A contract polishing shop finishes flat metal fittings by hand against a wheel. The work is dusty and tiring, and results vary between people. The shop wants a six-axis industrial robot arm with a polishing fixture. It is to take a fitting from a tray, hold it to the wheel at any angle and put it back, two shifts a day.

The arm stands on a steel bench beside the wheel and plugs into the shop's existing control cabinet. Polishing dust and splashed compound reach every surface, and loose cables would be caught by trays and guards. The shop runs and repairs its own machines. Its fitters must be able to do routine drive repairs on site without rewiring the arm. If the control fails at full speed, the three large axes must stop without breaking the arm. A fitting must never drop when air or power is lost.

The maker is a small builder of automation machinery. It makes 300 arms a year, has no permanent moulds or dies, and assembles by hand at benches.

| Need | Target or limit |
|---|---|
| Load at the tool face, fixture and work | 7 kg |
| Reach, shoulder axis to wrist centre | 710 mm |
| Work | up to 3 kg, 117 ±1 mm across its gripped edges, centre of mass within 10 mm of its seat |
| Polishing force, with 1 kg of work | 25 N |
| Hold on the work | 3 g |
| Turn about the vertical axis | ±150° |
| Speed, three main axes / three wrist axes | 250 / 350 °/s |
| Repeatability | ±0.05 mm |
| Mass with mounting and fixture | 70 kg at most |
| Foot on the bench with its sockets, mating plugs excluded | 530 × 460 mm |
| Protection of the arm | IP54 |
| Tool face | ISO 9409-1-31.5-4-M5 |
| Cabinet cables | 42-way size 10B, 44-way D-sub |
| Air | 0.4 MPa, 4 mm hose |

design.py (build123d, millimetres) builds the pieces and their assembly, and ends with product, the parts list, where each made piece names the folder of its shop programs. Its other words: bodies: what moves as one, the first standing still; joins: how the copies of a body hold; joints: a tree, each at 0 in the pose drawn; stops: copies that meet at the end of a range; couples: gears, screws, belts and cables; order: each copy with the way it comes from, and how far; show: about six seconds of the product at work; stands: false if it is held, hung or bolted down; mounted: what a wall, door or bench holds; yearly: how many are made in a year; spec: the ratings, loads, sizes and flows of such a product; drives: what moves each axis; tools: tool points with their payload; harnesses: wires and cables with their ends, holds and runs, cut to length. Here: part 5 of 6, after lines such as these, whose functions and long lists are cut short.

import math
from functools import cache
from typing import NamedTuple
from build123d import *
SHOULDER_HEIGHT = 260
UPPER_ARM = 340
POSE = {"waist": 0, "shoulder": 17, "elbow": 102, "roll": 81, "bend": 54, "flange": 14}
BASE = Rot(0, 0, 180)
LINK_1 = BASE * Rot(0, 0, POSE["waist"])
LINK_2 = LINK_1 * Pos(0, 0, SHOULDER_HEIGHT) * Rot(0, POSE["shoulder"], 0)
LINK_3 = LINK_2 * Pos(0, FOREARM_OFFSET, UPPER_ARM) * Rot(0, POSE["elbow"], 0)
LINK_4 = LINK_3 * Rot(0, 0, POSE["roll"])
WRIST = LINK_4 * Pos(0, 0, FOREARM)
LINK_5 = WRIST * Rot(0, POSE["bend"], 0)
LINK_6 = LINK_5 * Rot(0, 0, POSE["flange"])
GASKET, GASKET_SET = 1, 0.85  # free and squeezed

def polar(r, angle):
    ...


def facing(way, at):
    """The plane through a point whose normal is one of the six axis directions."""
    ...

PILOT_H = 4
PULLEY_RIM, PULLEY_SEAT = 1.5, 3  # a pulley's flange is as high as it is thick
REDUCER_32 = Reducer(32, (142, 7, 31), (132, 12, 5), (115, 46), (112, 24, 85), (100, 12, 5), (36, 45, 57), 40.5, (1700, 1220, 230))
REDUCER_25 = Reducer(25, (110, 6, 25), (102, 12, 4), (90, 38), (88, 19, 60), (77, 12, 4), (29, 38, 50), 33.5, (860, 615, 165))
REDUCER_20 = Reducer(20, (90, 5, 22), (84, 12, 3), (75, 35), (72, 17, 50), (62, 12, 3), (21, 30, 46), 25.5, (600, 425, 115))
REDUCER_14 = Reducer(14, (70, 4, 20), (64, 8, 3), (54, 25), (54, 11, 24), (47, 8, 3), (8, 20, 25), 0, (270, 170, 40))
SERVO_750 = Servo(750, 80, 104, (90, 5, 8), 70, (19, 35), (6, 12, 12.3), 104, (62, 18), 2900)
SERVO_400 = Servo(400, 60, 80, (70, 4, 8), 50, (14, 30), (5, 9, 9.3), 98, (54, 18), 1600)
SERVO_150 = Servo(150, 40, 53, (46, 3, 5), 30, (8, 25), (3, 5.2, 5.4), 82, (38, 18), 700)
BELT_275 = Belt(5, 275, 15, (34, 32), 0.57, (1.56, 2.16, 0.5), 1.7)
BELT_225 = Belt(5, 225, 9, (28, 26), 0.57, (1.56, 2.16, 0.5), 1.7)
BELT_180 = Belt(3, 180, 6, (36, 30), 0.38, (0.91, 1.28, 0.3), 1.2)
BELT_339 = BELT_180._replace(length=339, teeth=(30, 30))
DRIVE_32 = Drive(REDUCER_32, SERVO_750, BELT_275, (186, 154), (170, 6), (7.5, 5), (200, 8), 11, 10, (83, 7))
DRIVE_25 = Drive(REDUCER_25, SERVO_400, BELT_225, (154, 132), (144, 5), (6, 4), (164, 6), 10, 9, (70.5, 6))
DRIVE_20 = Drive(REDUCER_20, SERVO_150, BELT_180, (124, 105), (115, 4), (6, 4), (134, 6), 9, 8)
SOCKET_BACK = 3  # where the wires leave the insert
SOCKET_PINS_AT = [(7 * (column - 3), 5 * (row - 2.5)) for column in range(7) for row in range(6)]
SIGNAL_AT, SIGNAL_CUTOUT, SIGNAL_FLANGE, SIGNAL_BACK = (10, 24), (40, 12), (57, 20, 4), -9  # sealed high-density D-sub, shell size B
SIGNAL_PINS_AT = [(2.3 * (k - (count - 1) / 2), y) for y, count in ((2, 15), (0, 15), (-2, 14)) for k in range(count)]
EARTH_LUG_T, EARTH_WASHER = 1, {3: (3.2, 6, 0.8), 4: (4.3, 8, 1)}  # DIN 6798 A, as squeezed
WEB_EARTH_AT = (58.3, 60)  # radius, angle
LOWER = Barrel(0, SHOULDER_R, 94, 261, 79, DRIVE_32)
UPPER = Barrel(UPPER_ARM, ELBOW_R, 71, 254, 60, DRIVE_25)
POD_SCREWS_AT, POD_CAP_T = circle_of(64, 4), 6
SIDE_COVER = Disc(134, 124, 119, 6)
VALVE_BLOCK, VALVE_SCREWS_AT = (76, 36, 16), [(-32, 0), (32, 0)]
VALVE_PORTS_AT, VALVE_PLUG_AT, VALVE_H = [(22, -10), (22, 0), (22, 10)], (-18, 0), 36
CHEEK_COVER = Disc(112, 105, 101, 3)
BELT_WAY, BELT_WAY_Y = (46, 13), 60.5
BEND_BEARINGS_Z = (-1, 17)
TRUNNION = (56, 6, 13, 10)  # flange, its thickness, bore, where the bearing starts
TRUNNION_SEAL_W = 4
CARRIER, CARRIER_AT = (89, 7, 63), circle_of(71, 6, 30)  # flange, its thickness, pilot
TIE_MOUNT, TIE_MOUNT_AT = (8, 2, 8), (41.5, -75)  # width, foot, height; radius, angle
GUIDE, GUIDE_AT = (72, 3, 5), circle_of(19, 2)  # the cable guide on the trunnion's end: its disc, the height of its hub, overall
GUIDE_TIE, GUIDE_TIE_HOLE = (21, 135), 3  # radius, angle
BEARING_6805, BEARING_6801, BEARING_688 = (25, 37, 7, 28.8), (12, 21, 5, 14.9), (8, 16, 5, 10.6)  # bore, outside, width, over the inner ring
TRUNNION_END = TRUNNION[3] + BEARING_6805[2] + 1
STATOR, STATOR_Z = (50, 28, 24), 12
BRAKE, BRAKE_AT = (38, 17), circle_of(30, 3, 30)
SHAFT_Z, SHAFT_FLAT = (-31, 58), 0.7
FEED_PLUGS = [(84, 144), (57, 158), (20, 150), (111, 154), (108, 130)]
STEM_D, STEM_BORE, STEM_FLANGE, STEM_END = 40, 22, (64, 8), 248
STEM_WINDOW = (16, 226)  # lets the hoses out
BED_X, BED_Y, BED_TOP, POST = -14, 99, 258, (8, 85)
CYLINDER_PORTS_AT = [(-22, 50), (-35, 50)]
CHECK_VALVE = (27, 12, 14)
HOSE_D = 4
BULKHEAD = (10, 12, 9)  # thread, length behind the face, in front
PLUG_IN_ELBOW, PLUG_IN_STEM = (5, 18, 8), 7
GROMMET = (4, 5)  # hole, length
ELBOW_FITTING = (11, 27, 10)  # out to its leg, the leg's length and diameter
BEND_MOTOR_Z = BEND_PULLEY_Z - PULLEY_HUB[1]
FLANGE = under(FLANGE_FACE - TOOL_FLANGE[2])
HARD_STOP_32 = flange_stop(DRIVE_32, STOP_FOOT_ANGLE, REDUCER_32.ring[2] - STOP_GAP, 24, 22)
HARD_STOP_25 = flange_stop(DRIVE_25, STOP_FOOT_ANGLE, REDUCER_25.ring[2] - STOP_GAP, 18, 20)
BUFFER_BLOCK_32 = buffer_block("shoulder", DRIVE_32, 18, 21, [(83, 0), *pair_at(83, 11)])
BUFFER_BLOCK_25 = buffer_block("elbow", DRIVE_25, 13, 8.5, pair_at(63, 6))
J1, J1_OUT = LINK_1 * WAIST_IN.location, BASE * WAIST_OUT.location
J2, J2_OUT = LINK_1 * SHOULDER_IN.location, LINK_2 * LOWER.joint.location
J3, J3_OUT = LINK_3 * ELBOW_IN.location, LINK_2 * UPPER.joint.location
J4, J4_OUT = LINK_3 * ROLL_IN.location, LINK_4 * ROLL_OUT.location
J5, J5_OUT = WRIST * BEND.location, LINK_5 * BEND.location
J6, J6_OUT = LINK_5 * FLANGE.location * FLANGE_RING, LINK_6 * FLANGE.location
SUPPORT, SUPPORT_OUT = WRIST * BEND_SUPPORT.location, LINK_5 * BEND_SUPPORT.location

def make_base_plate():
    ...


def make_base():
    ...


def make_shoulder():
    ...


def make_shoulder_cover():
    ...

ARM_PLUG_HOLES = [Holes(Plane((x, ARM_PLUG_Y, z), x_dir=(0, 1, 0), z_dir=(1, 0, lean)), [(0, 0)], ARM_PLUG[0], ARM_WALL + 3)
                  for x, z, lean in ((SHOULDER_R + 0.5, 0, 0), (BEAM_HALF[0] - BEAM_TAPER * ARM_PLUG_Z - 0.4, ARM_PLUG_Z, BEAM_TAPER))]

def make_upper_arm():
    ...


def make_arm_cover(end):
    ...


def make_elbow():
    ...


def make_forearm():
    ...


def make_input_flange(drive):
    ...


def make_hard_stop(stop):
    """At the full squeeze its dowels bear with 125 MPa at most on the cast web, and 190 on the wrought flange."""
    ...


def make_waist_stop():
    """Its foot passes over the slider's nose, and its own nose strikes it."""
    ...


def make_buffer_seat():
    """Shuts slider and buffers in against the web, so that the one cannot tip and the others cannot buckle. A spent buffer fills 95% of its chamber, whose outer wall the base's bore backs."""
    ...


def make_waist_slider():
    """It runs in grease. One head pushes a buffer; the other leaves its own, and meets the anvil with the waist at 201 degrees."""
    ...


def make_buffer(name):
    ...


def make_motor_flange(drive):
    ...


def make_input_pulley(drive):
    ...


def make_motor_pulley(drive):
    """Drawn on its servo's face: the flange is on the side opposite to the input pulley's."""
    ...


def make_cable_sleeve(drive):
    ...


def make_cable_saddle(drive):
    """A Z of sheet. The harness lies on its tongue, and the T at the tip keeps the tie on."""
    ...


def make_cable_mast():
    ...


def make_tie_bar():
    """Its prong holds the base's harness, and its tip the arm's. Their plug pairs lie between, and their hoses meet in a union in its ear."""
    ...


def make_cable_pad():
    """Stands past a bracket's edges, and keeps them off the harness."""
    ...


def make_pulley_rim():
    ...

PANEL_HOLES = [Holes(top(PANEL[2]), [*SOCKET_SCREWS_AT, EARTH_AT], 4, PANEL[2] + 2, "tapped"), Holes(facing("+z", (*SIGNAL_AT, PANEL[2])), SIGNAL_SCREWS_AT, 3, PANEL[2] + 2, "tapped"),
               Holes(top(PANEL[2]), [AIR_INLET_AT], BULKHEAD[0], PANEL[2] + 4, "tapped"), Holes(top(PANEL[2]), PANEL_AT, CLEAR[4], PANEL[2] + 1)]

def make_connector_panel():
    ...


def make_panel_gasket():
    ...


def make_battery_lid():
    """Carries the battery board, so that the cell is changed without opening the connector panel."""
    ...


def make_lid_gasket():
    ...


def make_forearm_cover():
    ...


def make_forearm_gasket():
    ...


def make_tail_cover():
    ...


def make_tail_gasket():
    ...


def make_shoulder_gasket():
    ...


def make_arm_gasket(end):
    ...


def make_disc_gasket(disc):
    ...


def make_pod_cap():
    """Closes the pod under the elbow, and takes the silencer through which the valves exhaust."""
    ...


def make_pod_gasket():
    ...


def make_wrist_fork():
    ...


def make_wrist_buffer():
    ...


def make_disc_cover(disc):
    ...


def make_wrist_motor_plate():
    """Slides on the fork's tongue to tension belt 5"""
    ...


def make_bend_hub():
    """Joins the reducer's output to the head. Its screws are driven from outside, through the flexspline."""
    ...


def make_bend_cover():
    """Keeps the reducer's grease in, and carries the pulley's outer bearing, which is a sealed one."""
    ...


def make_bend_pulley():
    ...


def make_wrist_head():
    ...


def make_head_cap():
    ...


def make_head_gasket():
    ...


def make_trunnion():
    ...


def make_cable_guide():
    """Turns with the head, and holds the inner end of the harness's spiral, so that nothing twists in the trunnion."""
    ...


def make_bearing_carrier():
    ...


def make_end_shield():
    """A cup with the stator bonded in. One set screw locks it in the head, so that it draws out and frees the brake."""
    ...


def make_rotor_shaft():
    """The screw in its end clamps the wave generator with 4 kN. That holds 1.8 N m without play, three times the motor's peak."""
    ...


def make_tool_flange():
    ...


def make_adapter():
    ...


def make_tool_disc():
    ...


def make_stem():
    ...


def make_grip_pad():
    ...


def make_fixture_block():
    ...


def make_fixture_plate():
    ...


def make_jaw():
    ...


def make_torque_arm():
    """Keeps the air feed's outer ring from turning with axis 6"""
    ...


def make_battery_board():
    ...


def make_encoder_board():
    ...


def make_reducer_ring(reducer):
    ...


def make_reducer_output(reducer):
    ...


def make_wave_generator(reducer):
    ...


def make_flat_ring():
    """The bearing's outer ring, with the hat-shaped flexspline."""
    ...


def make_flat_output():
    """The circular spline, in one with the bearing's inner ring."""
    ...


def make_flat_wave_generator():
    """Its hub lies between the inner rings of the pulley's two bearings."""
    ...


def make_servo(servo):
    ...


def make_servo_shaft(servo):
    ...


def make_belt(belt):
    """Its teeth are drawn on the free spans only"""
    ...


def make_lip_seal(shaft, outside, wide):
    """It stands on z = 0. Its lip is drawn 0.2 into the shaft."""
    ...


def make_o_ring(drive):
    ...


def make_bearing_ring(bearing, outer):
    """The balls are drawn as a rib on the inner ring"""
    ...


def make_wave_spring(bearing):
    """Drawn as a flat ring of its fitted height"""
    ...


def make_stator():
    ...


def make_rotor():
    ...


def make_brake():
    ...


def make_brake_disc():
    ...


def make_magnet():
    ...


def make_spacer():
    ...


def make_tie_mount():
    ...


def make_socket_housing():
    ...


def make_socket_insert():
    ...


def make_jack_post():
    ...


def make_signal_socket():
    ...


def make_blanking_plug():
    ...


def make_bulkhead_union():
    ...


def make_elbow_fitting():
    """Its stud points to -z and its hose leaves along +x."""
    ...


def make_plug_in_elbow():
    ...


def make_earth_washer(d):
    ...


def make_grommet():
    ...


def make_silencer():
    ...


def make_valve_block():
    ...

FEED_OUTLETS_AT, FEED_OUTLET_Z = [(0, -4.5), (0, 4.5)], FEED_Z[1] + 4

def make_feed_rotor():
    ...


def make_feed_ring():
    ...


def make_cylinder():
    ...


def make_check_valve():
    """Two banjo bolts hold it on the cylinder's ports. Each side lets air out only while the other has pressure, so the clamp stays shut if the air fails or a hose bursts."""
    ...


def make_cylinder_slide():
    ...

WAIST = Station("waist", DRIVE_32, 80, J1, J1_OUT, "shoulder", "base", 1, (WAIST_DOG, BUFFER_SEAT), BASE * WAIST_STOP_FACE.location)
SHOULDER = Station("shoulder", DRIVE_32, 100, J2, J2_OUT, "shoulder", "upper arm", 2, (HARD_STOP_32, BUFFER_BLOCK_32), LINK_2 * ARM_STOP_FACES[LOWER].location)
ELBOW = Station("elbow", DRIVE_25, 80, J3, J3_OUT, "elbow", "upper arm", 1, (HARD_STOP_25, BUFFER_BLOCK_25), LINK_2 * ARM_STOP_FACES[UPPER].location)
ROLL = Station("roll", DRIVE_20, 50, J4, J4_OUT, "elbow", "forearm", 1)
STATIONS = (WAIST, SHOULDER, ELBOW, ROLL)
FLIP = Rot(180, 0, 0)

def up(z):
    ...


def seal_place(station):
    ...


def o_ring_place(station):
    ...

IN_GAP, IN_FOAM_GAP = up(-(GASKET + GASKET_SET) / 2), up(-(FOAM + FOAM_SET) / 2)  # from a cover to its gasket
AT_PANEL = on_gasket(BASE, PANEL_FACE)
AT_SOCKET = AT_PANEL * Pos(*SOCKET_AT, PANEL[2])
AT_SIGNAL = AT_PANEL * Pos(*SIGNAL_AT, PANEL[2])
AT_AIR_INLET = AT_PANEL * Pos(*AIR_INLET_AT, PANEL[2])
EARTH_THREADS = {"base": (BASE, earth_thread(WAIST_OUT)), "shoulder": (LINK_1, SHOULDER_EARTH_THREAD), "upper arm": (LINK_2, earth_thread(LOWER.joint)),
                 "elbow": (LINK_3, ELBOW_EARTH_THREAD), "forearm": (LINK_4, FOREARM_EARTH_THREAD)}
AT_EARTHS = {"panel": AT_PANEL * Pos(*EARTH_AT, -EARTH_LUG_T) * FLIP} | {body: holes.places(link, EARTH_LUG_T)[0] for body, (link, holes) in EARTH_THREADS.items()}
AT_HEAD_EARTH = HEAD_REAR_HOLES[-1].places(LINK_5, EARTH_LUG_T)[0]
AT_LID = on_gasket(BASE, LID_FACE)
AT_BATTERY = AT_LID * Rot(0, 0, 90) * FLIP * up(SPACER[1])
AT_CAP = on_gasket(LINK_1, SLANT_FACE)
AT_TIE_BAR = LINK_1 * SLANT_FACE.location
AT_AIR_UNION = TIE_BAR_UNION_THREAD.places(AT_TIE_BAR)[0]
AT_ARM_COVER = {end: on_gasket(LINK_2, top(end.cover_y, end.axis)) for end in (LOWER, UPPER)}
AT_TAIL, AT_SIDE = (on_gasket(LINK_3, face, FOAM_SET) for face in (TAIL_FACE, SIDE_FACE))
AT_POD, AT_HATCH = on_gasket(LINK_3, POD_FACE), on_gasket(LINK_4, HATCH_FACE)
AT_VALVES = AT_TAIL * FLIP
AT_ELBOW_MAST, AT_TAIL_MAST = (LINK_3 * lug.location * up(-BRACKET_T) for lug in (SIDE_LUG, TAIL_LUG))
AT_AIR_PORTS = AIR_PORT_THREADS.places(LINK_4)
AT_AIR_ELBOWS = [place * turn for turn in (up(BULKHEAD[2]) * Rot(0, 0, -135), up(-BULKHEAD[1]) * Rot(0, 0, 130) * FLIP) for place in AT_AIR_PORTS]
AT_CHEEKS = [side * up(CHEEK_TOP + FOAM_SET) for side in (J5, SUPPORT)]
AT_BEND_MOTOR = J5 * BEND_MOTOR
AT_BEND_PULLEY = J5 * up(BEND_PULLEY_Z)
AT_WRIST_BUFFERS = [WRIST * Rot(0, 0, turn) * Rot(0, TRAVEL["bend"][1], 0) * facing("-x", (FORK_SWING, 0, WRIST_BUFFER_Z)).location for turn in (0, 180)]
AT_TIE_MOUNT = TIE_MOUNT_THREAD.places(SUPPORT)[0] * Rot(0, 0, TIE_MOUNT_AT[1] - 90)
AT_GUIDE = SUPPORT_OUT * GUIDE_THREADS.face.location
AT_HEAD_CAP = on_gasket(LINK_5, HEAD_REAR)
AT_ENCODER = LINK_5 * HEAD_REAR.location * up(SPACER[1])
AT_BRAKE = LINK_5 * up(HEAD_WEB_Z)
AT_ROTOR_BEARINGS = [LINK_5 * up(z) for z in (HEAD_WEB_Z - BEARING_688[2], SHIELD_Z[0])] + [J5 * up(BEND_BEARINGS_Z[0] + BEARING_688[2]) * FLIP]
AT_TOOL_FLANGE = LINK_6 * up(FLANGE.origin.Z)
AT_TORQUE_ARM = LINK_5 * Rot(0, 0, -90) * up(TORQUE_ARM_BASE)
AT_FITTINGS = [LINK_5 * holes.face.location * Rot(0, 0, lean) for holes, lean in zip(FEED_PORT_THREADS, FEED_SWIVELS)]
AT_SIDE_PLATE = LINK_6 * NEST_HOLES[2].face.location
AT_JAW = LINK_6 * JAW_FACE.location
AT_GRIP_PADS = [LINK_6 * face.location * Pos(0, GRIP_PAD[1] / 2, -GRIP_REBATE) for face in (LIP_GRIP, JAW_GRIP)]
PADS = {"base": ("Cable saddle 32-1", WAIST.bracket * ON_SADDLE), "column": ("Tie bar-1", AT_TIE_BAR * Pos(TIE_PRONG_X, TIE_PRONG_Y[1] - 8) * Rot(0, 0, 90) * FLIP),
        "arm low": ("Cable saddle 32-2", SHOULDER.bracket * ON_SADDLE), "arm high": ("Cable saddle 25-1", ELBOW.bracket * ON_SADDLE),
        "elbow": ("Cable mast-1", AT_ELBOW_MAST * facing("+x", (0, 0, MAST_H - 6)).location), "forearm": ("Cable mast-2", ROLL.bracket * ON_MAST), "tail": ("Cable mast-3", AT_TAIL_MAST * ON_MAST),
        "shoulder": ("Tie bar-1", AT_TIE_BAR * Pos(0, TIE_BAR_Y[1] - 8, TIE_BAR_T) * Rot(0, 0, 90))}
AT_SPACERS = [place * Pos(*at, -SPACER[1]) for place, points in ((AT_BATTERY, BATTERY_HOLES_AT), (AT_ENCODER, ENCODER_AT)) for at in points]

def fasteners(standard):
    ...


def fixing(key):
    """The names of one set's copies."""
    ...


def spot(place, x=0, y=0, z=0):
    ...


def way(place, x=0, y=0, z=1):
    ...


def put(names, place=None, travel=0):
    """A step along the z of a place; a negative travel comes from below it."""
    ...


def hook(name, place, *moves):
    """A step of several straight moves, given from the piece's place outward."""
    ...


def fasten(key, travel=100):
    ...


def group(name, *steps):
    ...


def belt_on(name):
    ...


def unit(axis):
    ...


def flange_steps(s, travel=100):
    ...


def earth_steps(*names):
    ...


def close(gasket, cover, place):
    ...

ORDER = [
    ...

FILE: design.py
    group("elbow", put("Elbow-1"), fasten("elbow flange dowel", -30), fasten("roll flange dowel", -30),
          hook("@elbow drive", J3, (0, 0, -6), (-20, 0, 0), (0, 0, -200)), *flange_steps(ELBOW),
          hook("@roll drive", J4, (0, 0, -6), (-15, 0, 0), (0, 0, -180)), fasten("roll flange"),
          put("@padded Cable mast-1", AT_SIDE, 90), fasten("elbow mast"), put("@padded Cable mast-3", AT_TAIL, 100), fasten("tail mast")),
    put("@elbow", J3, 120), hook("@padded Cable saddle 25-1", J3_OUT, (0, 0, -1), (-10, 0, 0), (0, 0, -60)), fasten("elbow output"),
    group("forearm", put("Forearm-1"), fasten("roll output dowel"), put(ROLL.copy("Lip seal"), J4, 30), fasten("fork dowels"), put(["Bulkhead union-2", "Bulkhead union-3"], AT_AIR_PORTS[0], 40),
          put(["Plug-in elbow-1", "Plug-in elbow-2"], AT_AIR_PORTS[0], 20), put(["Plug-in elbow-3", "Plug-in elbow-4"], AT_AIR_PORTS[0], -20)),
    put("@forearm", LINK_4, 80), hook("@padded Cable mast-2", LINK_4, (0, 0, 5), (25, 0, 0), (0, 0, 150)), fasten("roll output", 170),
    # The harnesses of arm and forearm are threaded here, with their plugs on, one plug after the other.
    *earth_steps("upper arm", "elbow", "forearm"),
    group("bend motor", put(["Servo 150 W-2", "Servo shaft 150 W-2"]), put("Motor pulley 20-2", J5, 40), fasten("bend set screw"), put("Wrist motor plate-1", J5, 40), fasten("bend servo", 130)),
    # One screw, left slack, keeps motor 5 on the fork until its belt is on.
    group("fork", put("Wrist fork-1"), put(["Wrist buffer-1", "Wrist buffer-2"], WRIST, 150), put("@bend motor", WRIST, -60), put(fixing("tongue washers")[0], J5, 40), put(fixing("tongue")[0], J5, 40)),
    hook("@fork", WRIST, (0, 0, 5), (0, 5, 0), (0, 0, 110)), fasten("fork", 160),
    group("rotor", put("Rotor shaft-1"), put("Flange rotor-1", LINK_5, 60), put("Encoder magnet-1", LINK_5, -10), put(["Rotor bearing inner-2", "Rotor bearing outer-2"], LINK_5, 30)),
    group("stator", put("End shield-1"), put("Flange stator-1", LINK_5, -40)),
    group("tool flange", put("Tool flange-1"), fasten("tool dowel")),
    # Axis 6 is built and run on the bench. The leads of brake and stator are fed out through the side bore as each goes in.
    group("head", put("Wrist head-1"), put(["Rotor bearing inner-1", "Rotor bearing outer-1"], LINK_5, 110), put(["Brake-1", "Brake disc-1"], LINK_5, 110), fasten("brake"),
          put("@rotor", LINK_5, 120), put("Rotor wave washer-1", LINK_5, 40), put("@stator", LINK_5, 60), put(unit("flange"), LINK_5, 40), put("Torque arm-1", LINK_5, 30), fasten("flange ring"),
          fasten("flange wave generator"), fasten("end shield"), put("@tool flange", LINK_5, 90), fasten("tool flange"), put("Earth lock washer M3-1", AT_HEAD_EARTH, 15), fasten("head earth"),
          put(["Board spacer-5", "Board spacer-6"], AT_ENCODER, 20), put("Encoder board-1", AT_ENCODER, 20), fasten("encoder board")),
    put("@head", LINK_5, 140), fasten("bend dowel"),
    group("bend reducer", put(unit("bend")[:2]), put("Bend hub-1", J5, -30), fasten("bend output")),
    group("bend input", put("Bend cover-1"), put(["Pulley bearing inner-1", "Pulley bearing outer-1"], J5, -30), put("Bend pulley-1", J5, 50), put("Bend wave generator-1", J5, -30),
          put(["Rotor bearing inner-3", "Rotor bearing outer-3"], J5, -30)),
    put("@bend reducer", J5, 60), fasten("bend hub"), put("Rotor wave washer-2", J5, 60), put("@bend input", J5, 60), fasten("bend ring"),
    # The belt is laid on the motor's pulley through the forearm's hatch. There the motor is drawn back, and both its screws are tightened.
    belt_on("Belt 339-1"), put("Pulley rim-1", J5, 30), fasten("bend pulley"), put(fixing("tongue washers")[1], J5, 60), put(fixing("tongue")[1], J5, 60),
    put("Trunnion-1", SUPPORT, 60), fasten("trunnion"), put("Cable grommet-1", SUPPORT, 60), put("Trunnion seal-1", SUPPORT, 60), put(["Support bearing inner-1", "Support bearing outer-1"], SUPPORT, 50),
    put("Support wave washer-1", SUPPORT, 40), put("Bearing carrier-1", SUPPORT, 50), fasten("carrier"),
    put("Cable guide-1", SUPPORT, 40), fasten("cable guide"), put("Tie mount-1", SUPPORT, 40), fasten("tie mount"),
    group("panel", put("Connector panel-1"), put(["Socket housing-1", "Socket insert-1"], AT_PANEL, 30), fasten("socket"), put("Signal socket-1", AT_PANEL, 50), put(["Jack post-1", "Jack post-2"], AT_PANEL, 50),
          put("Bulkhead union-1", AT_PANEL, 50), *earth_steps("panel")),
    *close("Panel gasket-1", "@panel", AT_PANEL), fasten("panel"),
    group("battery", put("Battery lid-1"), put([f"Board spacer-{k}" for k in range(1, 5)], AT_BATTERY, 30), put("Battery board-1", AT_BATTERY, 30), fasten("battery board")),
    *close("Lid gasket-1", "@battery", AT_LID), fasten("battery lid"),
    group("valves", put("Tail cover-1"), put("Valve block-1", AT_VALVES, 30), fasten("valves")),
    *close("Tail gasket-1", "@valves", AT_TAIL), fasten("tail cover"),
    hook("Head gasket-1", LINK_5, (0, 0, -15), (-110, 0, 0)), hook("Head cap-1", LINK_5, (0, 0, -15), (-110, 0, 0)), fasten("head cap", 20),
    *close("Cheek gasket-1", "Cheek cover-1", J5), fasten("belt cover"), *close("Cheek gasket-2", "Cheek cover-2", SUPPORT), fasten("cable cover"), fasten("belt plug"), fasten("cable plug"),
    *close("Forearm gasket-1", "Forearm cover-1", AT_HATCH), fasten("forearm cover"), *close("Elbow gasket-1", "Elbow cover-1", AT_SIDE), fasten("side cover"),
    *close("Pod gasket-1", "Pod cap-1", AT_POD), fasten("pod cap", 40), put("Silencer-1", AT_POD, 30),
    *close(["Lower arm gasket-1", "Upper arm gasket-1"], ["Lower arm cover-1", "Upper arm cover-1"], AT_ARM_COVER[LOWER]), fasten("arm covers"),
    *close("Shoulder gasket-1", "Shoulder cover-1", AT_CAP), fasten("shoulder cover", 70),
    # Every pin of the tool is pressed into its piece on the bench.
    group("adapter", put("Adapter-1"), fasten("adapter dowel")),
    put("@adapter", LINK_6, 80), fasten("adapter"),
    group("air feed", put(["Air feed ring-1", "Air feed rotor-1"]), *(fasten(f"feed plug {k}", 40) for k in range(len(FEED_PLUGS))), *(put(f"Elbow fitting-{k + 1}", place, 40) for k, place in enumerate(AT_FITTINGS))),
    group("disc", put("Tool disc-1"), fasten("feed dowel"), fasten("disc dowel")),
    group("stem", put("Stem-1"), fasten("stem dowel")),
    put("@air feed", LINK_6, 70), put("@disc", LINK_6, 30), fasten("tool disc"), fasten("torque arm", 40), put("@stem", LINK_6, 30), fasten("stem"),
    group("clamp", put(["Clamp cylinder-1", "Clamp piston-1"]), put("Jaw-1", AT_JAW, 30), fasten("jaw"), put("Grip pad-2", AT_GRIP_PADS[1], 20)),
    group("fixture", put("Fixture block-1"), hook("Grip pad-1", AT_GRIP_PADS[0], (0, 0, 5), (0, 20, 0)), put("@clamp", LINK_6, 70), fasten("cylinder"), put("Check valve-1", LINK_6, -30)),
    put("@fixture", LINK_6, 40), fasten("fixture block"), put("Fixture plate-1", AT_SIDE_PLATE, 50), fasten("fixture plate", 50),
]


# Rails, all from the cabinet. Through the power socket:
#   200 V three-phase from amplifiers 1 to 6: 4.1, 4.1, 2.4, 1.3, 1.3 and 0.9 A rated, three times that at peak, each with its earth, to plugs m1 to m6
#   24 V from a supply of its own and one brake relay an axis, 0.25 to 0.45 A, on pins 5 and 6 of the same plugs; the cabinet fuses every rail, and its stop circuit drops these two
# Through the signal socket:
#   5 V 0.1 A and one screened RS-485 pair from each amplifier's encoder input, to plugs e1 to e6; each screen has its own contacts, and is earthed at its amplifier
#   24 V 0.04 A from two outputs to the valves; air at 0.4 MPa comes from the inlet beside the socket
# The cell on the battery board gives 3.6 V to pins 5 and 6 of the encoder plugs.
# Earth: the panel and every link have a screw and a wire of their own. The longest, to the wrist head, has 0.09 ohm.
# Across axes 1 to 4 the wires lie loose, so that each twists by itself. Their ties are closed with the joint at the middle of its travel.
# Four harnesses part at plug pairs: under the shoulder's cover, behind the elbow's side cover and in the wrist's cheek. There a link comes off, or a belt is lifted over the open ends.
AXES = range(1, 7)
MOTOR_WIRE = {1: (20, 4.1), 2: (20, 4.1), 3: (22, 2.4), 4: (24, 1.3), 5: (24, 1.3), 6: (26, 0.9)}  # AWG, amps
EARTH_WIRE = "AWG20 green-yellow PTFE flex 600 V"
PHASES = {"U": "red", "V": "white", "W": "black"}
BRAKE_LEADS = {"BRAKE+": "yellow", "BRAKE-": "blue"}
ENCODER_SUPPLY, ENCODER_CELL = {"+5V": (1, "red"), "GND": (2, "black")}, {"BAT+": (5, "orange"), "BAT-": (6, "grey")}  # pin of the encoder plug, colour
ENCODER_DATA = {"SD+": (3, "blue"), "SD-": (4, "violet"), "SCREEN": (7, "drain")}
DATA_PAIR = {"kind": "2x0.08 screened twisted pair, PTFE robot cable for torsion", "d": 1.8}
SERVO_PLACES = [(s.copy("Servo"), s.servo, s.drive.servo) for s in STATIONS] + [("Servo 150 W-2", AT_BEND_MOTOR, SERVO_150)]
# Plug pairs, 250 V or more: the housing, the ends that it feeds, its place. Each passes its joint's sleeve, the half toward the cabinet has the socket contacts, and none fits another in its room.
IN_SHOULDER = AT_TIE_BAR * Plane((-21, -30, 3), x_dir=(3, -1, 0), z_dir=(1, 3, 0.5)).location * Rot(0, 0, -90)
SHOULDER_PAIRS = {"x1": ("Micro-Fit 2x6", ["m3", "m4"], IN_SHOULDER * Pos(-11, -4)),
                  "x2": ("Nano-Fit 2x8", ["m5", "m6", "upper arm earth", "elbow earth", "forearm earth"], IN_SHOULDER * Pos(7, -15) * Rot(0, 0, 90)),
                  "x3": ("DF11 2x9", ["e3", "e4", "valves"], IN_SHOULDER * Pos(9, 6)),
                  "x4": ("DF11 2x7", ["e5", "e6"], IN_SHOULDER * Pos(17, 2))}
ELBOW_PAIRS = {"x5": ("Nano-Fit 2x4", ["m5", "forearm earth"], LINK_3 * Pos(48, -24, -48) * FLIP),
               "x6": ("Nano-Fit 2x3", ["m6"], LINK_3 * Pos(62, -20, -48) * FLIP),
               "x7": ("DF11 2x4", ["e5"], LINK_3 * Pos(44, -40, -48) * FLIP),
               "x8": ("DF11 2x5", ["e6"], LINK_3 * Pos(58, -36, -48) * FLIP)}
WRIST_PAIRS = {name: (housing, [], WRIST * Pos(x, BELT_WAY_Y - 1, -60) * Rot(0, 0, 90)) for name, housing, x in (("m6", "Micro-Fit 2x3", 15), ("e6", "Micro-Fit 2x4", 2))}
KEYS = {"m4": "key A, black", "m5": "key A, black", "x6": "key B, white"}  # of the Nano-Fit 2x3 housings
# Motors 1 and 2 are alike, and their leads are told apart by length.
KEYS |= {kind + k: f"marker sleeve {k}; the leads of axis 2 end 30 mm or more short of motor 1" for kind in "me" for k in "12"}
ELBOW_MOUTHS = [place * facing("+x", (PLUG_IN_ELBOW[1], 0, PLUG_IN_ELBOW[0])).location for place in AT_AIR_ELBOWS]


def end(on, by, place, **more):
    return {"on": on, "by": by, "at": spot(place), "out": way(place), "row": way(place, 0, 1, 0)} | more


def tie(on, place, at, along):
    return {"tie": on, "at": spot(place, *at), "along": way(place, *along)}


def padded_ties(bundles):
    return {name: tie(*PADS[name], (0, 0, GASKET + d / 2), (1, 0, 0)) for name, d in bundles.items()}


def keyed(name):
    return {"keyed": KEYS[name]} if name in KEYS else {}


def servo_plugs(*axes):
    return {f"{kind}{k}": end(copy, plug, place * mouth.location, **keyed(f"{kind}{k}"))
            for k, (copy, place, servo) in enumerate(SERVO_PLACES, 1) if k in axes for kind, plug, mouth in zip("me", servo.plugs, servo.sockets)}


def halves(pairs, body, mate, side, **more):
    """One half of each plug pair: side is -1 toward the cabinet, and 1 toward the tool."""
    return {name: {"by": housing, "at": spot(place), "out": way(place, z=side), "row": way(place, 0, 1, 0), "mates": f"{mate}.{name}", "body": body} | keyed(name) | more
            for name, (housing, _, place) in pairs.items()}


def earth_ring(key, d, place, angle):
    """A ring terminal under a screw and lock washer of its own."""
    return {"on": fixing(key)[0], "by": f"ring M{d}", "at": spot(place, z=-EARTH_LUG_T), "out": way(place, *polar(1, angle), 0), "row": way(place)}


def link_earths(*names):
    return {f"{name} earth": earth_ring(f"{name} earth", 4, AT_EARTHS[name], EARTH_WIRE_ANGLES[name]) for name in names}


def breakout(place, at, along):
    return {"at": spot(place, *at), "along": way(place, *along)}


def led(place, *points):
    return [spot(place, *p) for p in points]


def hose(start, finish):
    return {"kind": "blue PU hose", "d": HOSE_D, "from": start, "to": finish}


def axis_wires(k):
    """Each axis has six contacts of the power socket, and five of the signal socket."""
    (gauge, amps), pin = MOTOR_WIRE[k], 6 * (k - 1)
    return [*([f"{net}{k}", f"socket.{pin + n}", f"m{k}.{n}", f"AWG{gauge} {colour} PTFE flex 600 V", amps] for n, (net, colour) in enumerate(PHASES.items(), 1)),
            ["PE", f"socket.{pin + 4}", f"m{k}.4", EARTH_WIRE if k == 6 else f"AWG{gauge} green-yellow PTFE flex 600 V"],
            *([f"{net}{k}", f"socket.{pin + n}", f"m{k}.{n}", f"AWG26 {colour} PTFE flex", 0.45] for n, (net, colour) in enumerate(BRAKE_LEADS.items(), 5)),
            *([net, f"signal.{5 * (k - 1) + n}", f"e{k}.{n}", f"AWG26 {colour} PTFE flex", 0.1] for net, (n, colour) in ENCODER_SUPPLY.items()),
            *([net, f"battery.{2 * k - 6 + n}", f"e{k}.{n}", f"AWG28 {colour} PTFE flex", 0.001] for net, (n, colour) in ENCODER_CELL.items())]


def data_pair(k, axis):
    cores = []
    for contact, (net, (n, colour)) in enumerate(ENCODER_DATA.items(), 5 * axis - 2):
        (start, first), (finish, second) = (pin.split(".") for pin in stretch(k, f"signal.{contact}", f"e{axis}.{n}"))
        cores.append([f"{net}{axis}", first, second, colour, 0.02])
    return DATA_PAIR | {"from": start, "to": finish, "cores": cores}


def stretch(k, start, finish):
    """The two pins between which a conductor runs in the harness of base (0), arm (1) or forearm (2); fewer, if it has ended before."""
    name, n = finish.split(".")
    contacts = lambda fed: 1 if fed.endswith("earth") else {"m": 6, "e": 7}[fed[0]]
    through = [f"{pair}.{sum(map(contacts, fed[:fed.index(name)])) + int(n)}" for pair, (_, fed, _) in (SHOULDER_PAIRS | ELBOW_PAIRS).items() if name in fed]
    return [start, *through, finish][k:k + 2]


def conductors(k, *hoses):
    return {"wires": [[net, *pins, *wire] for net, start, finish, *wire in WIRES if len(pins := stretch(k, start, finish)) == 2],
            "cables": [*(data_pair(k, axis) for axis in AXES[2 * k:]), *hoses]}


def spiral(steps=16):
    """Round axis 5, from the tie on the fork inward to the tie on the head: a turn and a half at the middle of the travel."""
    (r0, start), (r1, finish) = TIE_MOUNT_AT, (GUIDE_TIE[0], GUIDE_TIE[1] + POSE["bend"] - 720)
    return led(SUPPORT, *((*polar(r0 + (r1 - r0) * k / steps, start + (finish - start) * k / steps), TRUNNION_END + GUIDE[2] + 3) for k in range(1, steps)))


WIRES = [*(wire for k in AXES for wire in axis_wires(k)), ["PE", "socket.42", "panel earth.1", "1.5 mm2 green-yellow flex"],  # from the insert's leading earth contact
         *(["PE", f"socket.{pin}", f"{body} earth.1", EARTH_WIRE] for pin, body in enumerate(EARTH_THREADS, 37)),
         *([net, f"signal.{30 + n}", f"valves.{n}", f"AWG26 {colour} PTFE flex", 0.04] for n, (net, colour) in enumerate((("+24V", "brown"), ("VALVE1", "pink"), ("VALVE2", "white")), 1))]
THREADED = {"fitted_in_place": True}
VALVE_PORTS = [end("Valve block-1", "fitting", AT_VALVES * Pos(*at, VALVE_BLOCK[2] + 8)) for at in VALVE_PORTS_AT]
EARTH_WIRE_ANGLES = dict(zip(AT_EARTHS, (90, 180 + WEB_EARTH_AT[1], 175, 180 + WEB_EARTH_AT[1], 90, -90)))
BASE_HARNESS = {
    "name": "Base",
    "after": "Bulkhead union-4",
    "ends": {
        "socket": end("Socket housing-1", "heavy-duty 42", AT_SOCKET * up(SOCKET_BACK) * FLIP, drawn="Socket insert-1", amps=10, **THREADED,
                      pins={str(k): spot(AT_SOCKET, *at, SOCKET_BACK) for k, at in enumerate(SOCKET_PINS_AT, 1)}),
        "signal": end("Connector panel-1", "D-sub 44", AT_SIGNAL * up(SIGNAL_BACK) * FLIP, drawn="Signal socket-1", row=way(AT_SIGNAL, 1, 0, 0), **THREADED,
                      pins={str(k): spot(AT_SIGNAL, *at, SIGNAL_BACK) for k, at in enumerate(SIGNAL_PINS_AT, 1)}),
        "battery": {"board": "Battery board-1", "ref": "J1"},
        "inlet": end("Bulkhead union-1", "fitting", AT_AIR_INLET * up(-BULKHEAD[1]) * FLIP),
        "air": end("Bulkhead union-4", "fitting", AT_AIR_UNION * up(-BULKHEAD[1]) * FLIP),
        **link_earths("panel", "base", "shoulder"), **servo_plugs(1, 2), **halves(SHOULDER_PAIRS, "shoulder", "Arm", -1),
    },
    "holds": {"box": breakout(BASE, (-145, 0, 14), (1, 0, 0)), **padded_ties({"base": 12.4, "column": 14}), "motor 1": tie("Tie bar-1", AT_TIE_BAR, (3, -42, -2.5), (0, 1, 0))},
    "runs": [
        # The loops in the box let the panel and the lid be held 80 mm off.
        ["socket", 175, *led(BASE, (-185, 0, 48), (-150, -14, 52), (-152, -38, 40), (-176, -30, 22), (-170, -5, 15)), "box", 78, *led(BASE, (-125, 0, 13), (-105, 0, 13)), "base"],
        ["box", 190, *led(BASE, (-170, 5, 15), (-180, 26, 26), (-156, 38, 46), (-142, 14, 66), (-170, -8, 78)), "signal"],
        ["box", 190, *led(BASE, (-175, -4, 17), (-192, -26, 36), (-175, -36, 66), (-146, -22, 78), (-160, -6, 86)), "battery"],
        ["box", 180, *led(BASE, (-172, 4, 17), (-186, 18, 38), (-160, 22, 54), (-150, 34, 72), (-178, 34, 86)), "inlet"],
        ["socket", 70, *led(BASE, (-200, 20, 40)), "panel earth"],
        ["base", 80, *led(J1_OUT, (48, -8, -29), (28, -17, -24), (19, -30, -15)), "base earth"],
        ["base", 345, *led(BASE, (-28, 0, 16), (0, 0, 48), (0, 0, 130)), *led(LINK_1, (-8, -16, 162), (-24, -50, 176), (-35, -71, 197)), "column"],
        ["column", 110, *led(AT_TIE_BAR, (-42, -62, -9), (-57, -64, -8), (-60, -88, -3), (-50, -110, 2)), "shoulder earth"],
        ["column", 62, "motor 1", 115, *led(LINK_1, (14, -18, 260), (30, -12, 284), (48, -4, 296)), "m1"],
        ["motor 1", 125, *led(LINK_1, (14, -14, 260), (26, 0, 284), (44, 14, 297)), "e1"],
        ["column", 78, *led(LINK_1, (-46, -36, 244), (-54, -22, 258)), "m2"],
        ["column", 62, *led(LINK_1, (-46, -30, 237)), "e2"],
        ["column", 100, *led(AT_TIE_BAR, (-30, -58, -13), (-14, -53, -23), (4, -64, -31), (15, -74, -24)), "air"],
        *(["column", 56, name] for name in SHOULDER_PAIRS),
    ],
    **conductors(0, hose("inlet", "air")),
}
ARM_HARNESS = {
    "name": "Arm",
    "after": fixing("roll output")[0],
    "ends": {
        **halves(SHOULDER_PAIRS, "shoulder", "Base", 1), **link_earths("upper arm", "elbow"), **servo_plugs(3, 4), **halves(ELBOW_PAIRS, "elbow", "Forearm", -1),
        "valves": end("Valve block-1", "JST PH 4", AT_VALVES * Pos(*VALVE_PLUG_AT, VALVE_H) * Rot(0, 0, 90)),
        "air": end("Bulkhead union-4", "fitting", AT_AIR_UNION * up(BULKHEAD[2])),
        "pressure": VALVE_PORTS[0],
    },
    "holds": padded_ties(dict.fromkeys(("shoulder", "arm low", "arm high", "elbow"), 10.4)),
    "runs": [
        ["air", 116, *led(AT_TIE_BAR, (17, -71, 27), (15, -52, 32), (9, -20, 20), (2, 2, 10)), "shoulder"],
        *([name, 58, "shoulder"] for name in SHOULDER_PAIRS),
        ["shoulder", 325, *led(LINK_1, (0, 38, 306), (0, 70, 286), (0, 100, 264), (0, 135, SHOULDER_HEIGHT), (0, 215, SHOULDER_HEIGHT)), *led(LINK_2, (0, 250, 28)), "arm low"],
        ["arm low", 130, *led(J2_OUT, (84, -6, -30), (86, -25, -26), (60, -32, -22), (28, -22, -20), (19, -31, -14)), "upper arm earth"],
        {"via": ["arm low", 216, *led(LINK_2, (0, 237, 110), (0, 236, 250)), "arm high"], "cover": "braid"},
        ["arm high", 325, *led(LINK_2, (0, 238, UPPER_ARM - 26), (0, 205, UPPER_ARM)), *led(LINK_3, (0, 125, 0), (5, 40, -2), (5, -8, -8)), "elbow"],
        ["elbow", 115, *led(LINK_3, (8, -30, -8), (24, -52, -22), (34, -71, -14)), "elbow earth"],
        ["elbow", 100, *led(LINK_3, (-2, -36, -10), (-9, -40, -35)), "m3"],
        ["elbow", 135, *led(LINK_3, (6, -44, -8), (10, -54, -35)), "e3"],
        ["elbow", 105, *led(LINK_3, (-6, -32, -4), (-24, -56, -8), (-46, -52, -1)), "m4"],
        ["elbow", 110, *led(LINK_3, (0, -34, -8), (-14, -60, -8), (-32, -52, -1)), "e4"],
        ["elbow", 255, *led(LINK_3, (-20, -26, -30), (-38, -16, -80), (-14, -2, -115)), "valves"],
        ["elbow", 255, *led(LINK_3, (0, -30, -30), (-16, -22, -85), (-4, 8, -118), (14, -4, -145)), "pressure"],
        *(["elbow", length, *led(LINK_3, (12, -44, 14)), spot(place, z=-35), name] for length, (name, (_, _, place)) in zip((110, 120) * 2, ELBOW_PAIRS.items())),
    ],
    **conductors(1, hose("air", "pressure")),
}
FOREARM_HARNESS = {
    "name": "Forearm",
    "after": ARM_HARNESS["after"],
    "ends": {**halves(ELBOW_PAIRS, "elbow", "Arm", 1), **link_earths("forearm"), **servo_plugs(5), **halves(WRIST_PAIRS, "forearm", "Wrist", -1)},
    "holds": {"plugs": breakout(LINK_3, (54, -18, -105), (0, 0, -1)), **padded_ties({"tail": 7.6, "forearm": 7.6})},
    "runs": [
        *([name, length, "plugs"] for name, length in zip(ELBOW_PAIRS, (55, 55, 65, 60))),
        {"via": ["plugs", 100, *led(LINK_3, (56, -14, -134), (42, -6, -152)), "tail"], "cover": "ties"},
        # Axis 4 twists this length by 720 degrees a metre; the data pairs bear 1100, and the single wires 2500 or more.
        ["tail", 375, *led(LINK_3, (36, -12, -50), (30, -16, 30), (6, -5, 78), (1, -3, 110), (1, -3, 160)), "forearm"],
        ["forearm", 125, *led(LINK_4, (-30, -6, 238), (-22, -18, 232), (-14, -20, 210), (-4, -12, 182), (0, 8, 172)), "forearm earth"],
        ["forearm", 125, *led(LINK_4, (-38, 10, 236), (-38, 28, 220), (-20, 44, 200)), "m5"],
        ["forearm", 140, *led(LINK_4, (-34, 10, 238), (-32, 28, 220), (-10, 42, 196)), "e5"],
        # These are long enough to be plugged in the cheek, and are then pushed back into the fork's cable way.
        *(["forearm", 175, *led(LINK_4, (-26, 12, 250), (-14, 38, 250), (4, 54, 246)), spot(place, z=-28), name] for name, (_, _, place) in WRIST_PAIRS.items()),
    ],
    **conductors(2),
}
IN_CHEEK = {"after": fixing("tie mount")[0]}  # the trunnion, its bearing and the guide go on over the bare leads, which then get their plugs

WRIST_HARNESS = {
    "name": "Wrist",
    "after": "@head",
    "ends": {
        **halves(WRIST_PAIRS, "forearm", "Forearm", 1, **THREADED, **IN_CHEEK),
        "stator": end("Flange stator-1", "lead", LINK_5 * Pos(8, 15, STATOR_Z - 2) * FLIP * Rot(0, 0, 90), pitch=1.2),  # potted in by its maker
        "brake": end("Brake-1", "lead", AT_BRAKE * Pos(-6, 13, BRAKE[1]), pitch=1),
        "encoder": {"board": "Encoder board-1", "ref": "J1", **THREADED},
        "earth": earth_ring("head earth", 3, AT_HEAD_EARTH, -120) | THREADED,
    },
    "holds": {
        "cheek": tie("Tie mount-1", AT_TIE_MOUNT, (-TIE_MOUNT[0], 0, TIE_MOUNT[2] + 2.5), (1, 0, 0)) | IN_CHEEK,
        "guide": tie("Cable guide-1", AT_GUIDE, (GUIDE_TIE[0], 0, GUIDE[2] + 2.5), (0, 1, 0)) | IN_CHEEK,
        "head": {"by": "Cable grommet-1", "after": "Cable grommet-1", **breakout(SUPPORT_OUT, (0, 0, GROMMET[1] / 2 - PILOT_H), (0, 0, 1))},
    },
    "runs": [
        *([name, length, "cheek"] for name, length in zip(WRIST_PAIRS, (44, 54))),
        # Axis 5 winds and unwinds this length like a clock spring. From the guide inward the harness turns with the head.
        {"via": ["cheek", 246, *spiral(), "guide"], "cover": "braid"},
        ["guide", 68, *led(AT_GUIDE, (17, 10, 8), (7, 13, 11), (-1, 6, 10), (-3, -1, 1)), "head"],
        ["head", 29, *led(LINK_5, (3, 22, 1)), "stator"],
        ["head", 29, *led(LINK_5, (-3, 20, 3)), "brake"],
        ["head", 62, *led(LINK_5, (0, 22, -14), (0, 21.2, -24), (0, 22, -33), (0, 17, -39)), "encoder"],
        ["head", 68, *led(LINK_5, (2, 22, -14), (1.7, 21.2, -24), (3, 21.5, -31), (10, 20, -31)), "earth"],
    ],
    "wires": [*([f"{net}6", f"m6.{n}", f"stator.{n}", f"AWG26 {colour} PTFE flex 600 V", MOTOR_WIRE[6][1]] for n, (net, colour) in enumerate(PHASES.items(), 1)), ["PE", "m6.4", "earth.1", EARTH_WIRE],
              *([f"{net}6", f"m6.{4 + n}", f"brake.{n}", f"AWG28 {colour} PTFE flex", 0.25] for n, (net, colour) in enumerate(BRAKE_LEADS.items(), 1)),
              *([net + ">GND" * (net == "BAT-"), f"e6.{n}", f"encoder.{n}", f"AWG28 {colour} PTFE flex", 0.1] for net, (n, colour) in (ENCODER_SUPPLY | ENCODER_CELL).items())],
    "cables": [DATA_PAIR | {"from": "e6", "to": "encoder", "cores": [[f"{net}6>{net}", str(n), str(n), colour, 0.02] for net, (n, colour) in ENCODER_DATA.items()]}],
}


def air_line(name, start, length, points, finish, after="Tool disc-1"):
    return {"name": name, "after": after, "ends": {"in": start, "out": finish}, "runs": [["in", length, *points, "out"]], "cables": [hose("in", "out")]}


AIR_LINES = [
    # These two are held only at their ends, so that their whole length takes the twist of axis 4.
    *(air_line(f"Forearm air {k + 1}", VALVE_PORTS[k + 1], 510, [*led(LINK_3, (16, 14 + 7 * k, -125), (40, 16 + 8 * k, -70), (34, 12 + 9 * k, 25), (5 - 7 * k, 6, 82)),
                                                                *led(LINK_4, *((*polar(4.5, 80 * k), z) for z in (120, 165)), (-20 - 4 * k, 26 - 9 * k, 212))],
               end(f"Plug-in elbow-{k + 3}", "fitting", ELBOW_MOUTHS[k + 2]), ARM_HARNESS["after"]) for k in range(2)),
    *(air_line(f"Wrist air {k + 1}", end(f"Plug-in elbow-{k + 1}", "fitting", ELBOW_MOUTHS[k]), length,
               led(WRIST * Pos(0, -4 * k), (-64, 8 - 8 * k, -35), (-66, 14, 15), (-42, 52, 55), (2, 71, 69), (45, 70, 53)),
               end(f"Elbow fitting-{k + 1}", "fitting", AT_FITTINGS[k] * facing("+x", (ELBOW_FITTING[1], 0, ELBOW_FITTING[0])).location)) for k, length in enumerate((350, 370))),
    *(air_line(f"Clamp air {k + 1}", end("Air feed rotor-1", "fitting", LINK_6 * Pos(*outlet, FEED_OUTLET_Z)), length,
               led(LINK_6, (3, outlet[1] * 0.7, 205), (-STEM_D / 2, outlet[1] * 0.6, STEM_WINDOW[1]), (port[0] - 12, port[1] / 2, STEM_WINDOW[1] - 6)),
               end("Check valve-1", "fitting", LINK_6 * Pos(*port, BED_TOP - CHECK_VALVE[2]) * FLIP, after="@fixture"))
      for k, (outlet, port, length) in enumerate(zip(FEED_OUTLETS_AT[::-1], CYLINDER_PORTS_AT, (134, 143)))),
]


if __name__ == "__main__":
    assembly = Compound(children=[
        BASE * make_base_plate(),  # Base plate-1
        BASE * make_base(),  # Base-1
        AT_PANEL * IN_GAP * make_panel_gasket(),  # Panel gasket-1
        AT_PANEL * make_connector_panel(),  # Connector panel-1
        AT_SOCKET * make_socket_housing(),  # Socket housing-1
        AT_SOCKET * make_socket_insert(),  # Socket insert-1
        AT_SIGNAL * make_signal_socket(),  # Signal socket-1
        *[place * make_jack_post() for place in PANEL_HOLES[1].places(AT_PANEL, SIGNAL_FLANGE[2])],  # Jack post
        AT_LID * IN_GAP * make_lid_gasket(),  # Lid gasket-1
        AT_LID * make_battery_lid(),  # Battery lid-1
        *[place * make_earth_washer(4) for place in AT_EARTHS.values()],  # Earth lock washer M4
        AT_HEAD_EARTH * make_earth_washer(3),  # Earth lock washer M3-1
        *[place * make_cable_pad() for _, place in PADS.values()],  # Cable pad
        AT_BATTERY * make_battery_board(),  # Battery board-1
        LINK_1 * make_shoulder(),  # Shoulder-1
        AT_TIE_BAR * make_tie_bar(),  # Tie bar-1
        AT_CAP * IN_GAP * make_shoulder_gasket(),  # Shoulder gasket-1
        AT_CAP * make_shoulder_cover(),  # Shoulder cover-1
        LINK_2 * make_upper_arm(),  # Upper arm-1
        *[holes.places(LINK_2)[0] * make_blanking_plug() for holes in ARM_PLUG_HOLES],  # Blanking plug
        AT_ARM_COVER[LOWER] * IN_GAP * make_arm_gasket(LOWER),  # Lower arm gasket-1
        AT_ARM_COVER[LOWER] * make_arm_cover(LOWER),  # Lower arm cover-1
        AT_ARM_COVER[UPPER] * IN_GAP * make_arm_gasket(UPPER),  # Upper arm gasket-1
        AT_ARM_COVER[UPPER] * make_arm_cover(UPPER),  # Upper arm cover-1
        LINK_3 * make_elbow(),  # Elbow-1
        AT_TAIL * IN_FOAM_GAP * make_tail_gasket(),  # Tail gasket-1
        AT_TAIL * make_tail_cover(),  # Tail cover-1
        AT_VALVES * make_valve_block(),  # Valve block-1
        AT_SIDE * IN_FOAM_GAP * make_disc_gasket(SIDE_COVER),  # Elbow gasket-1
        AT_SIDE * make_disc_cover(SIDE_COVER),  # Elbow cover-1
        AT_POD * IN_GAP * make_pod_gasket(),  # Pod gasket-1
        AT_POD * make_pod_cap(),  # Pod cap-1
        AT_POD * up(POD_CAP_T) * make_silencer(),  # Silencer-1
        LINK_4 * make_forearm(),  # Forearm-1
        AT_HATCH * IN_GAP * make_forearm_gasket(),  # Forearm gasket-1
        AT_HATCH * make_forearm_cover(),  # Forearm cover-1
        WRIST * make_wrist_fork(),  # Wrist fork-1
        *[place * make_wrist_buffer() for place in AT_WRIST_BUFFERS],  # Wrist buffer
        *[place * make_disc_cover(CHEEK_COVER) for place in AT_CHEEKS],  # Cheek cover
        *[place * IN_FOAM_GAP * make_disc_gasket(CHEEK_COVER) for place in AT_CHEEKS],  # Cheek gasket
        *[place * make_cable_mast() for place in (AT_ELBOW_MAST, ROLL.bracket, AT_TAIL_MAST)],  # Cable mast
        *[place * make_bulkhead_union() for place in (AT_AIR_INLET, *AT_AIR_PORTS, AT_AIR_UNION)],  # Bulkhead union
        *[place * make_plug_in_elbow() for place in AT_AIR_ELBOWS],  # Plug-in elbow
        WAIST.inner * make_reducer_ring(REDUCER_32),  # Waist reducer ring-1
        WAIST.outer * make_reducer_output(REDUCER_32),  # Waist reducer output-1
        WAIST.inner * make_wave_generator(REDUCER_32),  # Waist wave generator-1
        WAIST.inner * make_input_flange(DRIVE_32),  # Input flange 32-1
        o_ring_place(WAIST) * make_o_ring(DRIVE_32),  # O-ring 32-1
        seal_place(WAIST) * make_lip_seal(DRIVE_32.flange[0], *DRIVE_32.seal),  # Lip seal 32-1
        WAIST.inner * DRIVE_32.pulley * make_input_pulley(DRIVE_32),  # Input pulley 32-1
        WAIST.inner * DRIVE_32.pulley * make_belt(BELT_275),  # Belt 275-1
        WAIST.inner * make_motor_flange(DRIVE_32),  # Motor flange 32-1
        WAIST.inner * DRIVE_32.motor * make_servo(SERVO_750),  # Servo 750 W-1
        WAIST.inner * DRIVE_32.motor * make_servo_shaft(SERVO_750),  # Servo shaft 750 W-1
        WAIST.inner * DRIVE_32.motor * make_motor_pulley(DRIVE_32),  # Motor pulley 32-1
        WAIST.outer * make_cable_sleeve(DRIVE_32),  # Cable sleeve 32-1
        WAIST.bracket * make_cable_saddle(DRIVE_32),  # Cable saddle 32-1
        SHOULDER.inner * make_reducer_ring(REDUCER_32),  # Shoulder reducer ring-1
        SHOULDER.outer * make_reducer_output(REDUCER_32),  # Shoulder reducer output-1
        SHOULDER.inner * make_wave_generator(REDUCER_32),  # Shoulder wave generator-1
        SHOULDER.inner * make_input_flange(DRIVE_32),  # Input flange 32-2
        o_ring_place(SHOULDER) * make_o_ring(DRIVE_32),  # O-ring 32-2
        seal_place(SHOULDER) * make_lip_seal(DRIVE_32.flange[0], *DRIVE_32.seal),  # Lip seal 32-2
        SHOULDER.inner * DRIVE_32.pulley * make_input_pulley(DRIVE_32),  # Input pulley 32-2
        SHOULDER.inner * DRIVE_32.pulley * make_belt(BELT_275),  # Belt 275-2
        SHOULDER.inner * make_motor_flange(DRIVE_32),  # Motor flange 32-2
        SHOULDER.inner * DRIVE_32.motor * make_servo(SERVO_750),  # Servo 750 W-2
        SHOULDER.inner * DRIVE_32.motor * make_servo_shaft(SERVO_750),  # Servo shaft 750 W-2
        SHOULDER.inner * DRIVE_32.motor * make_motor_pulley(DRIVE_32),  # Motor pulley 32-2
        SHOULDER.outer * make_cable_sleeve(DRIVE_32),  # Cable sleeve 32-2
        SHOULDER.bracket * make_cable_saddle(DRIVE_32),  # Cable saddle 32-2
        ELBOW.inner * make_reducer_ring(REDUCER_25),  # Elbow reducer ring-1
        ELBOW.outer * make_reducer_output(REDUCER_25),  # Elbow reducer output-1
        ELBOW.inner * make_wave_generator(REDUCER_25),  # Elbow wave generator-1
        ELBOW.inner * make_input_flange(DRIVE_25),  # Input flange 25-1
        o_ring_place(ELBOW) * make_o_ring(DRIVE_25),  # O-ring 25-1
        seal_place(ELBOW) * make_lip_seal(DRIVE_25.flange[0], *DRIVE_25.seal),  # Lip seal 25-1
        ELBOW.inner * DRIVE_25.pulley * make_input_pulley(DRIVE_25),  # Input pulley 25-1
        ELBOW.inner * DRIVE_25.pulley * make_belt(BELT_225),  # Belt 225-1
        ELBOW.inner * make_motor_flange(DRIVE_25),  # Motor flange 25-1
        ELBOW.inner * DRIVE_25.motor * make_servo(SERVO_400),  # Servo 400 W-1
        ELBOW.inner * DRIVE_25.motor * make_servo_shaft(SERVO_400),  # Servo shaft 400 W-1
        ELBOW.inner * DRIVE_25.motor * make_motor_pulley(DRIVE_25),  # Motor pulley 25-1
        ELBOW.outer * make_cable_sleeve(DRIVE_25),  # Cable sleeve 25-1
        ELBOW.bracket * make_cable_saddle(DRIVE_25),  # Cable saddle 25-1
        ROLL.inner * make_reducer_ring(REDUCER_20),  # Roll reducer ring-1
        ROLL.outer * make_reducer_output(REDUCER_20),  # Roll reducer output-1
        ROLL.inner * make_wave_generator(REDUCER_20),  # Roll wave generator-1
        ROLL.inner * make_input_flange(DRIVE_20),  # Input flange 20-1
        o_ring_place(ROLL) * make_o_ring(DRIVE_20),  # O-ring 20-1
        seal_place(ROLL) * make_lip_seal(DRIVE_20.flange[0], *DRIVE_20.seal),  # Lip seal 20-1
        ROLL.inner * DRIVE_20.pulley * make_input_pulley(DRIVE_20),  # Input pulley 20-1
        ROLL.inner * DRIVE_20.pulley * make_belt(BELT_180),  # Belt 180-1
        ROLL.inner * make_motor_flange(DRIVE_20),  # Motor flange 20-1
        ROLL.servo * make_servo(SERVO_150),  # Servo 150 W-1
        ROLL.inner * DRIVE_20.motor * make_servo_shaft(SERVO_150),  # Servo shaft 150 W-1
        ROLL.inner * DRIVE_20.motor * make_motor_pulley(DRIVE_20),  # Motor pulley 20-1
        ROLL.outer * make_cable_sleeve(DRIVE_20),  # Cable sleeve 20-1
        WAIST.stop_places[0] * make_waist_stop(),  # Waist stop-1
        WAIST.block * make_buffer_seat(),  # Buffer seat-1
        WAIST.block * make_waist_slider(),  # Waist slider-1
        *[place * make_buffer("waist") for place in WAIST.buffer_places],  # Waist buffer
        SHOULDER.stop_places[0] * make_hard_stop(HARD_STOP_32),  # Hard stop 32-1
        SHOULDER.block * make_hard_stop(BUFFER_BLOCK_32),  # Buffer block 32-1
        *[place * make_buffer("shoulder") for place in SHOULDER.buffer_places],  # Shoulder buffer
        ELBOW.stop_places[0] * make_hard_stop(HARD_STOP_25),  # Hard stop 25-1
        ELBOW.block * make_hard_stop(BUFFER_BLOCK_25),  # Buffer block 25-1
        *[place * make_buffer("elbow") for place in ELBOW.buffer_places],  # Elbow buffer
        J5 * make_flat_ring(),  # Bend reducer ring-1
        J5_OUT * make_flat_output(),  # Bend reducer output-1
        J5 * make_flat_wave_generator(),  # Bend wave generator-1
        J5_OUT * make_bend_hub(),  # Bend hub-1
        J5 * make_bend_cover(),  # Bend cover-1
        J5 * up(BEND_BEARINGS_Z[1]) * make_bearing_ring(BEARING_6801, False),  # Pulley bearing inner-1
        J5 * up(BEND_BEARINGS_Z[1]) * make_bearing_ring(BEARING_6801, True),  # Pulley bearing outer-1
        J5 * make_bend_pulley(),  # Bend pulley-1
        AT_BEND_PULLEY * up(PULLEY_RIM + BELT_339.face) * make_pulley_rim(),  # Pulley rim-1
        AT_BEND_PULLEY * make_belt(BELT_339),  # Belt 339-1
        J5 * up(BEND_MOTOR_Z) * make_wrist_motor_plate(),  # Wrist motor plate-1
        AT_BEND_MOTOR * make_servo(SERVO_150),  # Servo 150 W-2
        AT_BEND_MOTOR * make_servo_shaft(SERVO_150),  # Servo shaft 150 W-2
        AT_BEND_MOTOR * make_motor_pulley(DRIVE_20),  # Motor pulley 20-2
        SUPPORT_OUT * make_trunnion(),  # Trunnion-1
        SUPPORT_OUT * up(-PILOT_H) * make_grommet(),  # Cable grommet-1
        SUPPORT * up(TRUNNION[1] + 0.5 - TRUNNION_SEAL_W) * make_lip_seal(TRUNNION[0], CARRIER[2], TRUNNION_SEAL_W),  # Trunnion seal-1
        SUPPORT * up(TRUNNION[3]) * make_bearing_ring(BEARING_6805, False),  # Support bearing inner-1
        SUPPORT * up(TRUNNION[3]) * make_bearing_ring(BEARING_6805, True),  # Support bearing outer-1
        SUPPORT * up(TRUNNION[3] + BEARING_6805[2]) * make_wave_spring(BEARING_6805),  # Support wave washer-1
        SUPPORT * make_bearing_carrier(),  # Bearing carrier-1
        AT_GUIDE * make_cable_guide(),  # Cable guide-1
        AT_TIE_MOUNT * make_tie_mount(),  # Tie mount-1
        LINK_5 * make_wrist_head(),  # Wrist head-1
        LINK_5 * up(STATOR_Z) * make_stator(),  # Flange stator-1
        LINK_5 * up(STATOR_Z) * make_rotor(),  # Flange rotor-1
        LINK_5 * make_rotor_shaft(),  # Rotor shaft-1
        *[place * make_bearing_ring(BEARING_688, False) for place in AT_ROTOR_BEARINGS],  # Rotor bearing inner
        *[place * make_bearing_ring(BEARING_688, True) for place in AT_ROTOR_BEARINGS],  # Rotor bearing outer
        *[place * up(BEARING_688[2]) * make_wave_spring(BEARING_688) for place in AT_ROTOR_BEARINGS[1:]],  # Rotor wave washer
        LINK_5 * make_end_shield(),  # End shield-1
        AT_BRAKE * make_brake(),  # Brake-1
        AT_BRAKE * make_brake_disc(),  # Brake disc-1
        LINK_5 * up(SHAFT_Z[0]) * make_magnet(),  # Encoder magnet-1
        AT_ENCODER * make_encoder_board(),  # Encoder board-1
        *[place * make_spacer() for place in AT_SPACERS],  # Board spacer
        AT_HEAD_CAP * IN_GAP * make_head_gasket(),  # Head gasket-1
        AT_HEAD_CAP * make_head_cap(),  # Head cap-1
        J6 * make_reducer_ring(REDUCER_14),  # Flange reducer ring-1
        J6_OUT * make_reducer_output(REDUCER_14),  # Flange reducer output-1
        LINK_5 * FLANGE.location * make_wave_generator(REDUCER_14),  # Flange wave generator-1
        AT_TOOL_FLANGE * make_tool_flange(),  # Tool flange-1
        AT_TORQUE_ARM * make_torque_arm(),  # Torque arm-1
        LINK_6 * make_adapter(),  # Adapter-1
        LINK_6 * make_feed_rotor(),  # Air feed rotor-1
        LINK_5 * make_feed_ring(),  # Air feed ring-1
        *[place * make_elbow_fitting() for place in AT_FITTINGS],  # Elbow fitting
        LINK_6 * make_tool_disc(),  # Tool disc-1
        LINK_6 * make_stem(),  # Stem-1
        LINK_6 * make_fixture_block(),  # Fixture block-1
        AT_SIDE_PLATE * make_fixture_plate(),  # Fixture plate-1
        LINK_6 * make_cylinder(),  # Clamp cylinder-1
        LINK_6 * make_cylinder_slide(),  # Clamp piston-1
        AT_JAW * make_jaw(),  # Jaw-1
        *[place * make_grip_pad() for place in AT_GRIP_PADS],  # Grip pad
        LINK_6 * make_check_valve(),  # Check valve-1
        *fasteners("ISO7380 M3x6"),  # Button screw M3x6
        *fasteners("ISO7380 M4x10"),  # Button screw M4x10
        *fasteners("ISO7380 M4x12"),  # Button screw M4x12
        *fasteners("ISO7380 M5x6"),  # Button screw M5x6
        *fasteners("ISO7380 M5x16"),  # Button screw M5x16
        *fasteners("ISO4762 M2.5x6"),  # Cap screw M2.5x6
        *fasteners("ISO4762 M2.5x10"),  # Cap screw M2.5x10
        *fasteners("ISO4762 M3x8"),  # Cap screw M3x8
        *fasteners("ISO4762 M3x10"),  # Cap screw M3x10
        *fasteners("ISO4762 M3x12"),  # Cap screw M3x12
        *fasteners("ISO4762 M3x14"),  # Cap screw M3x14
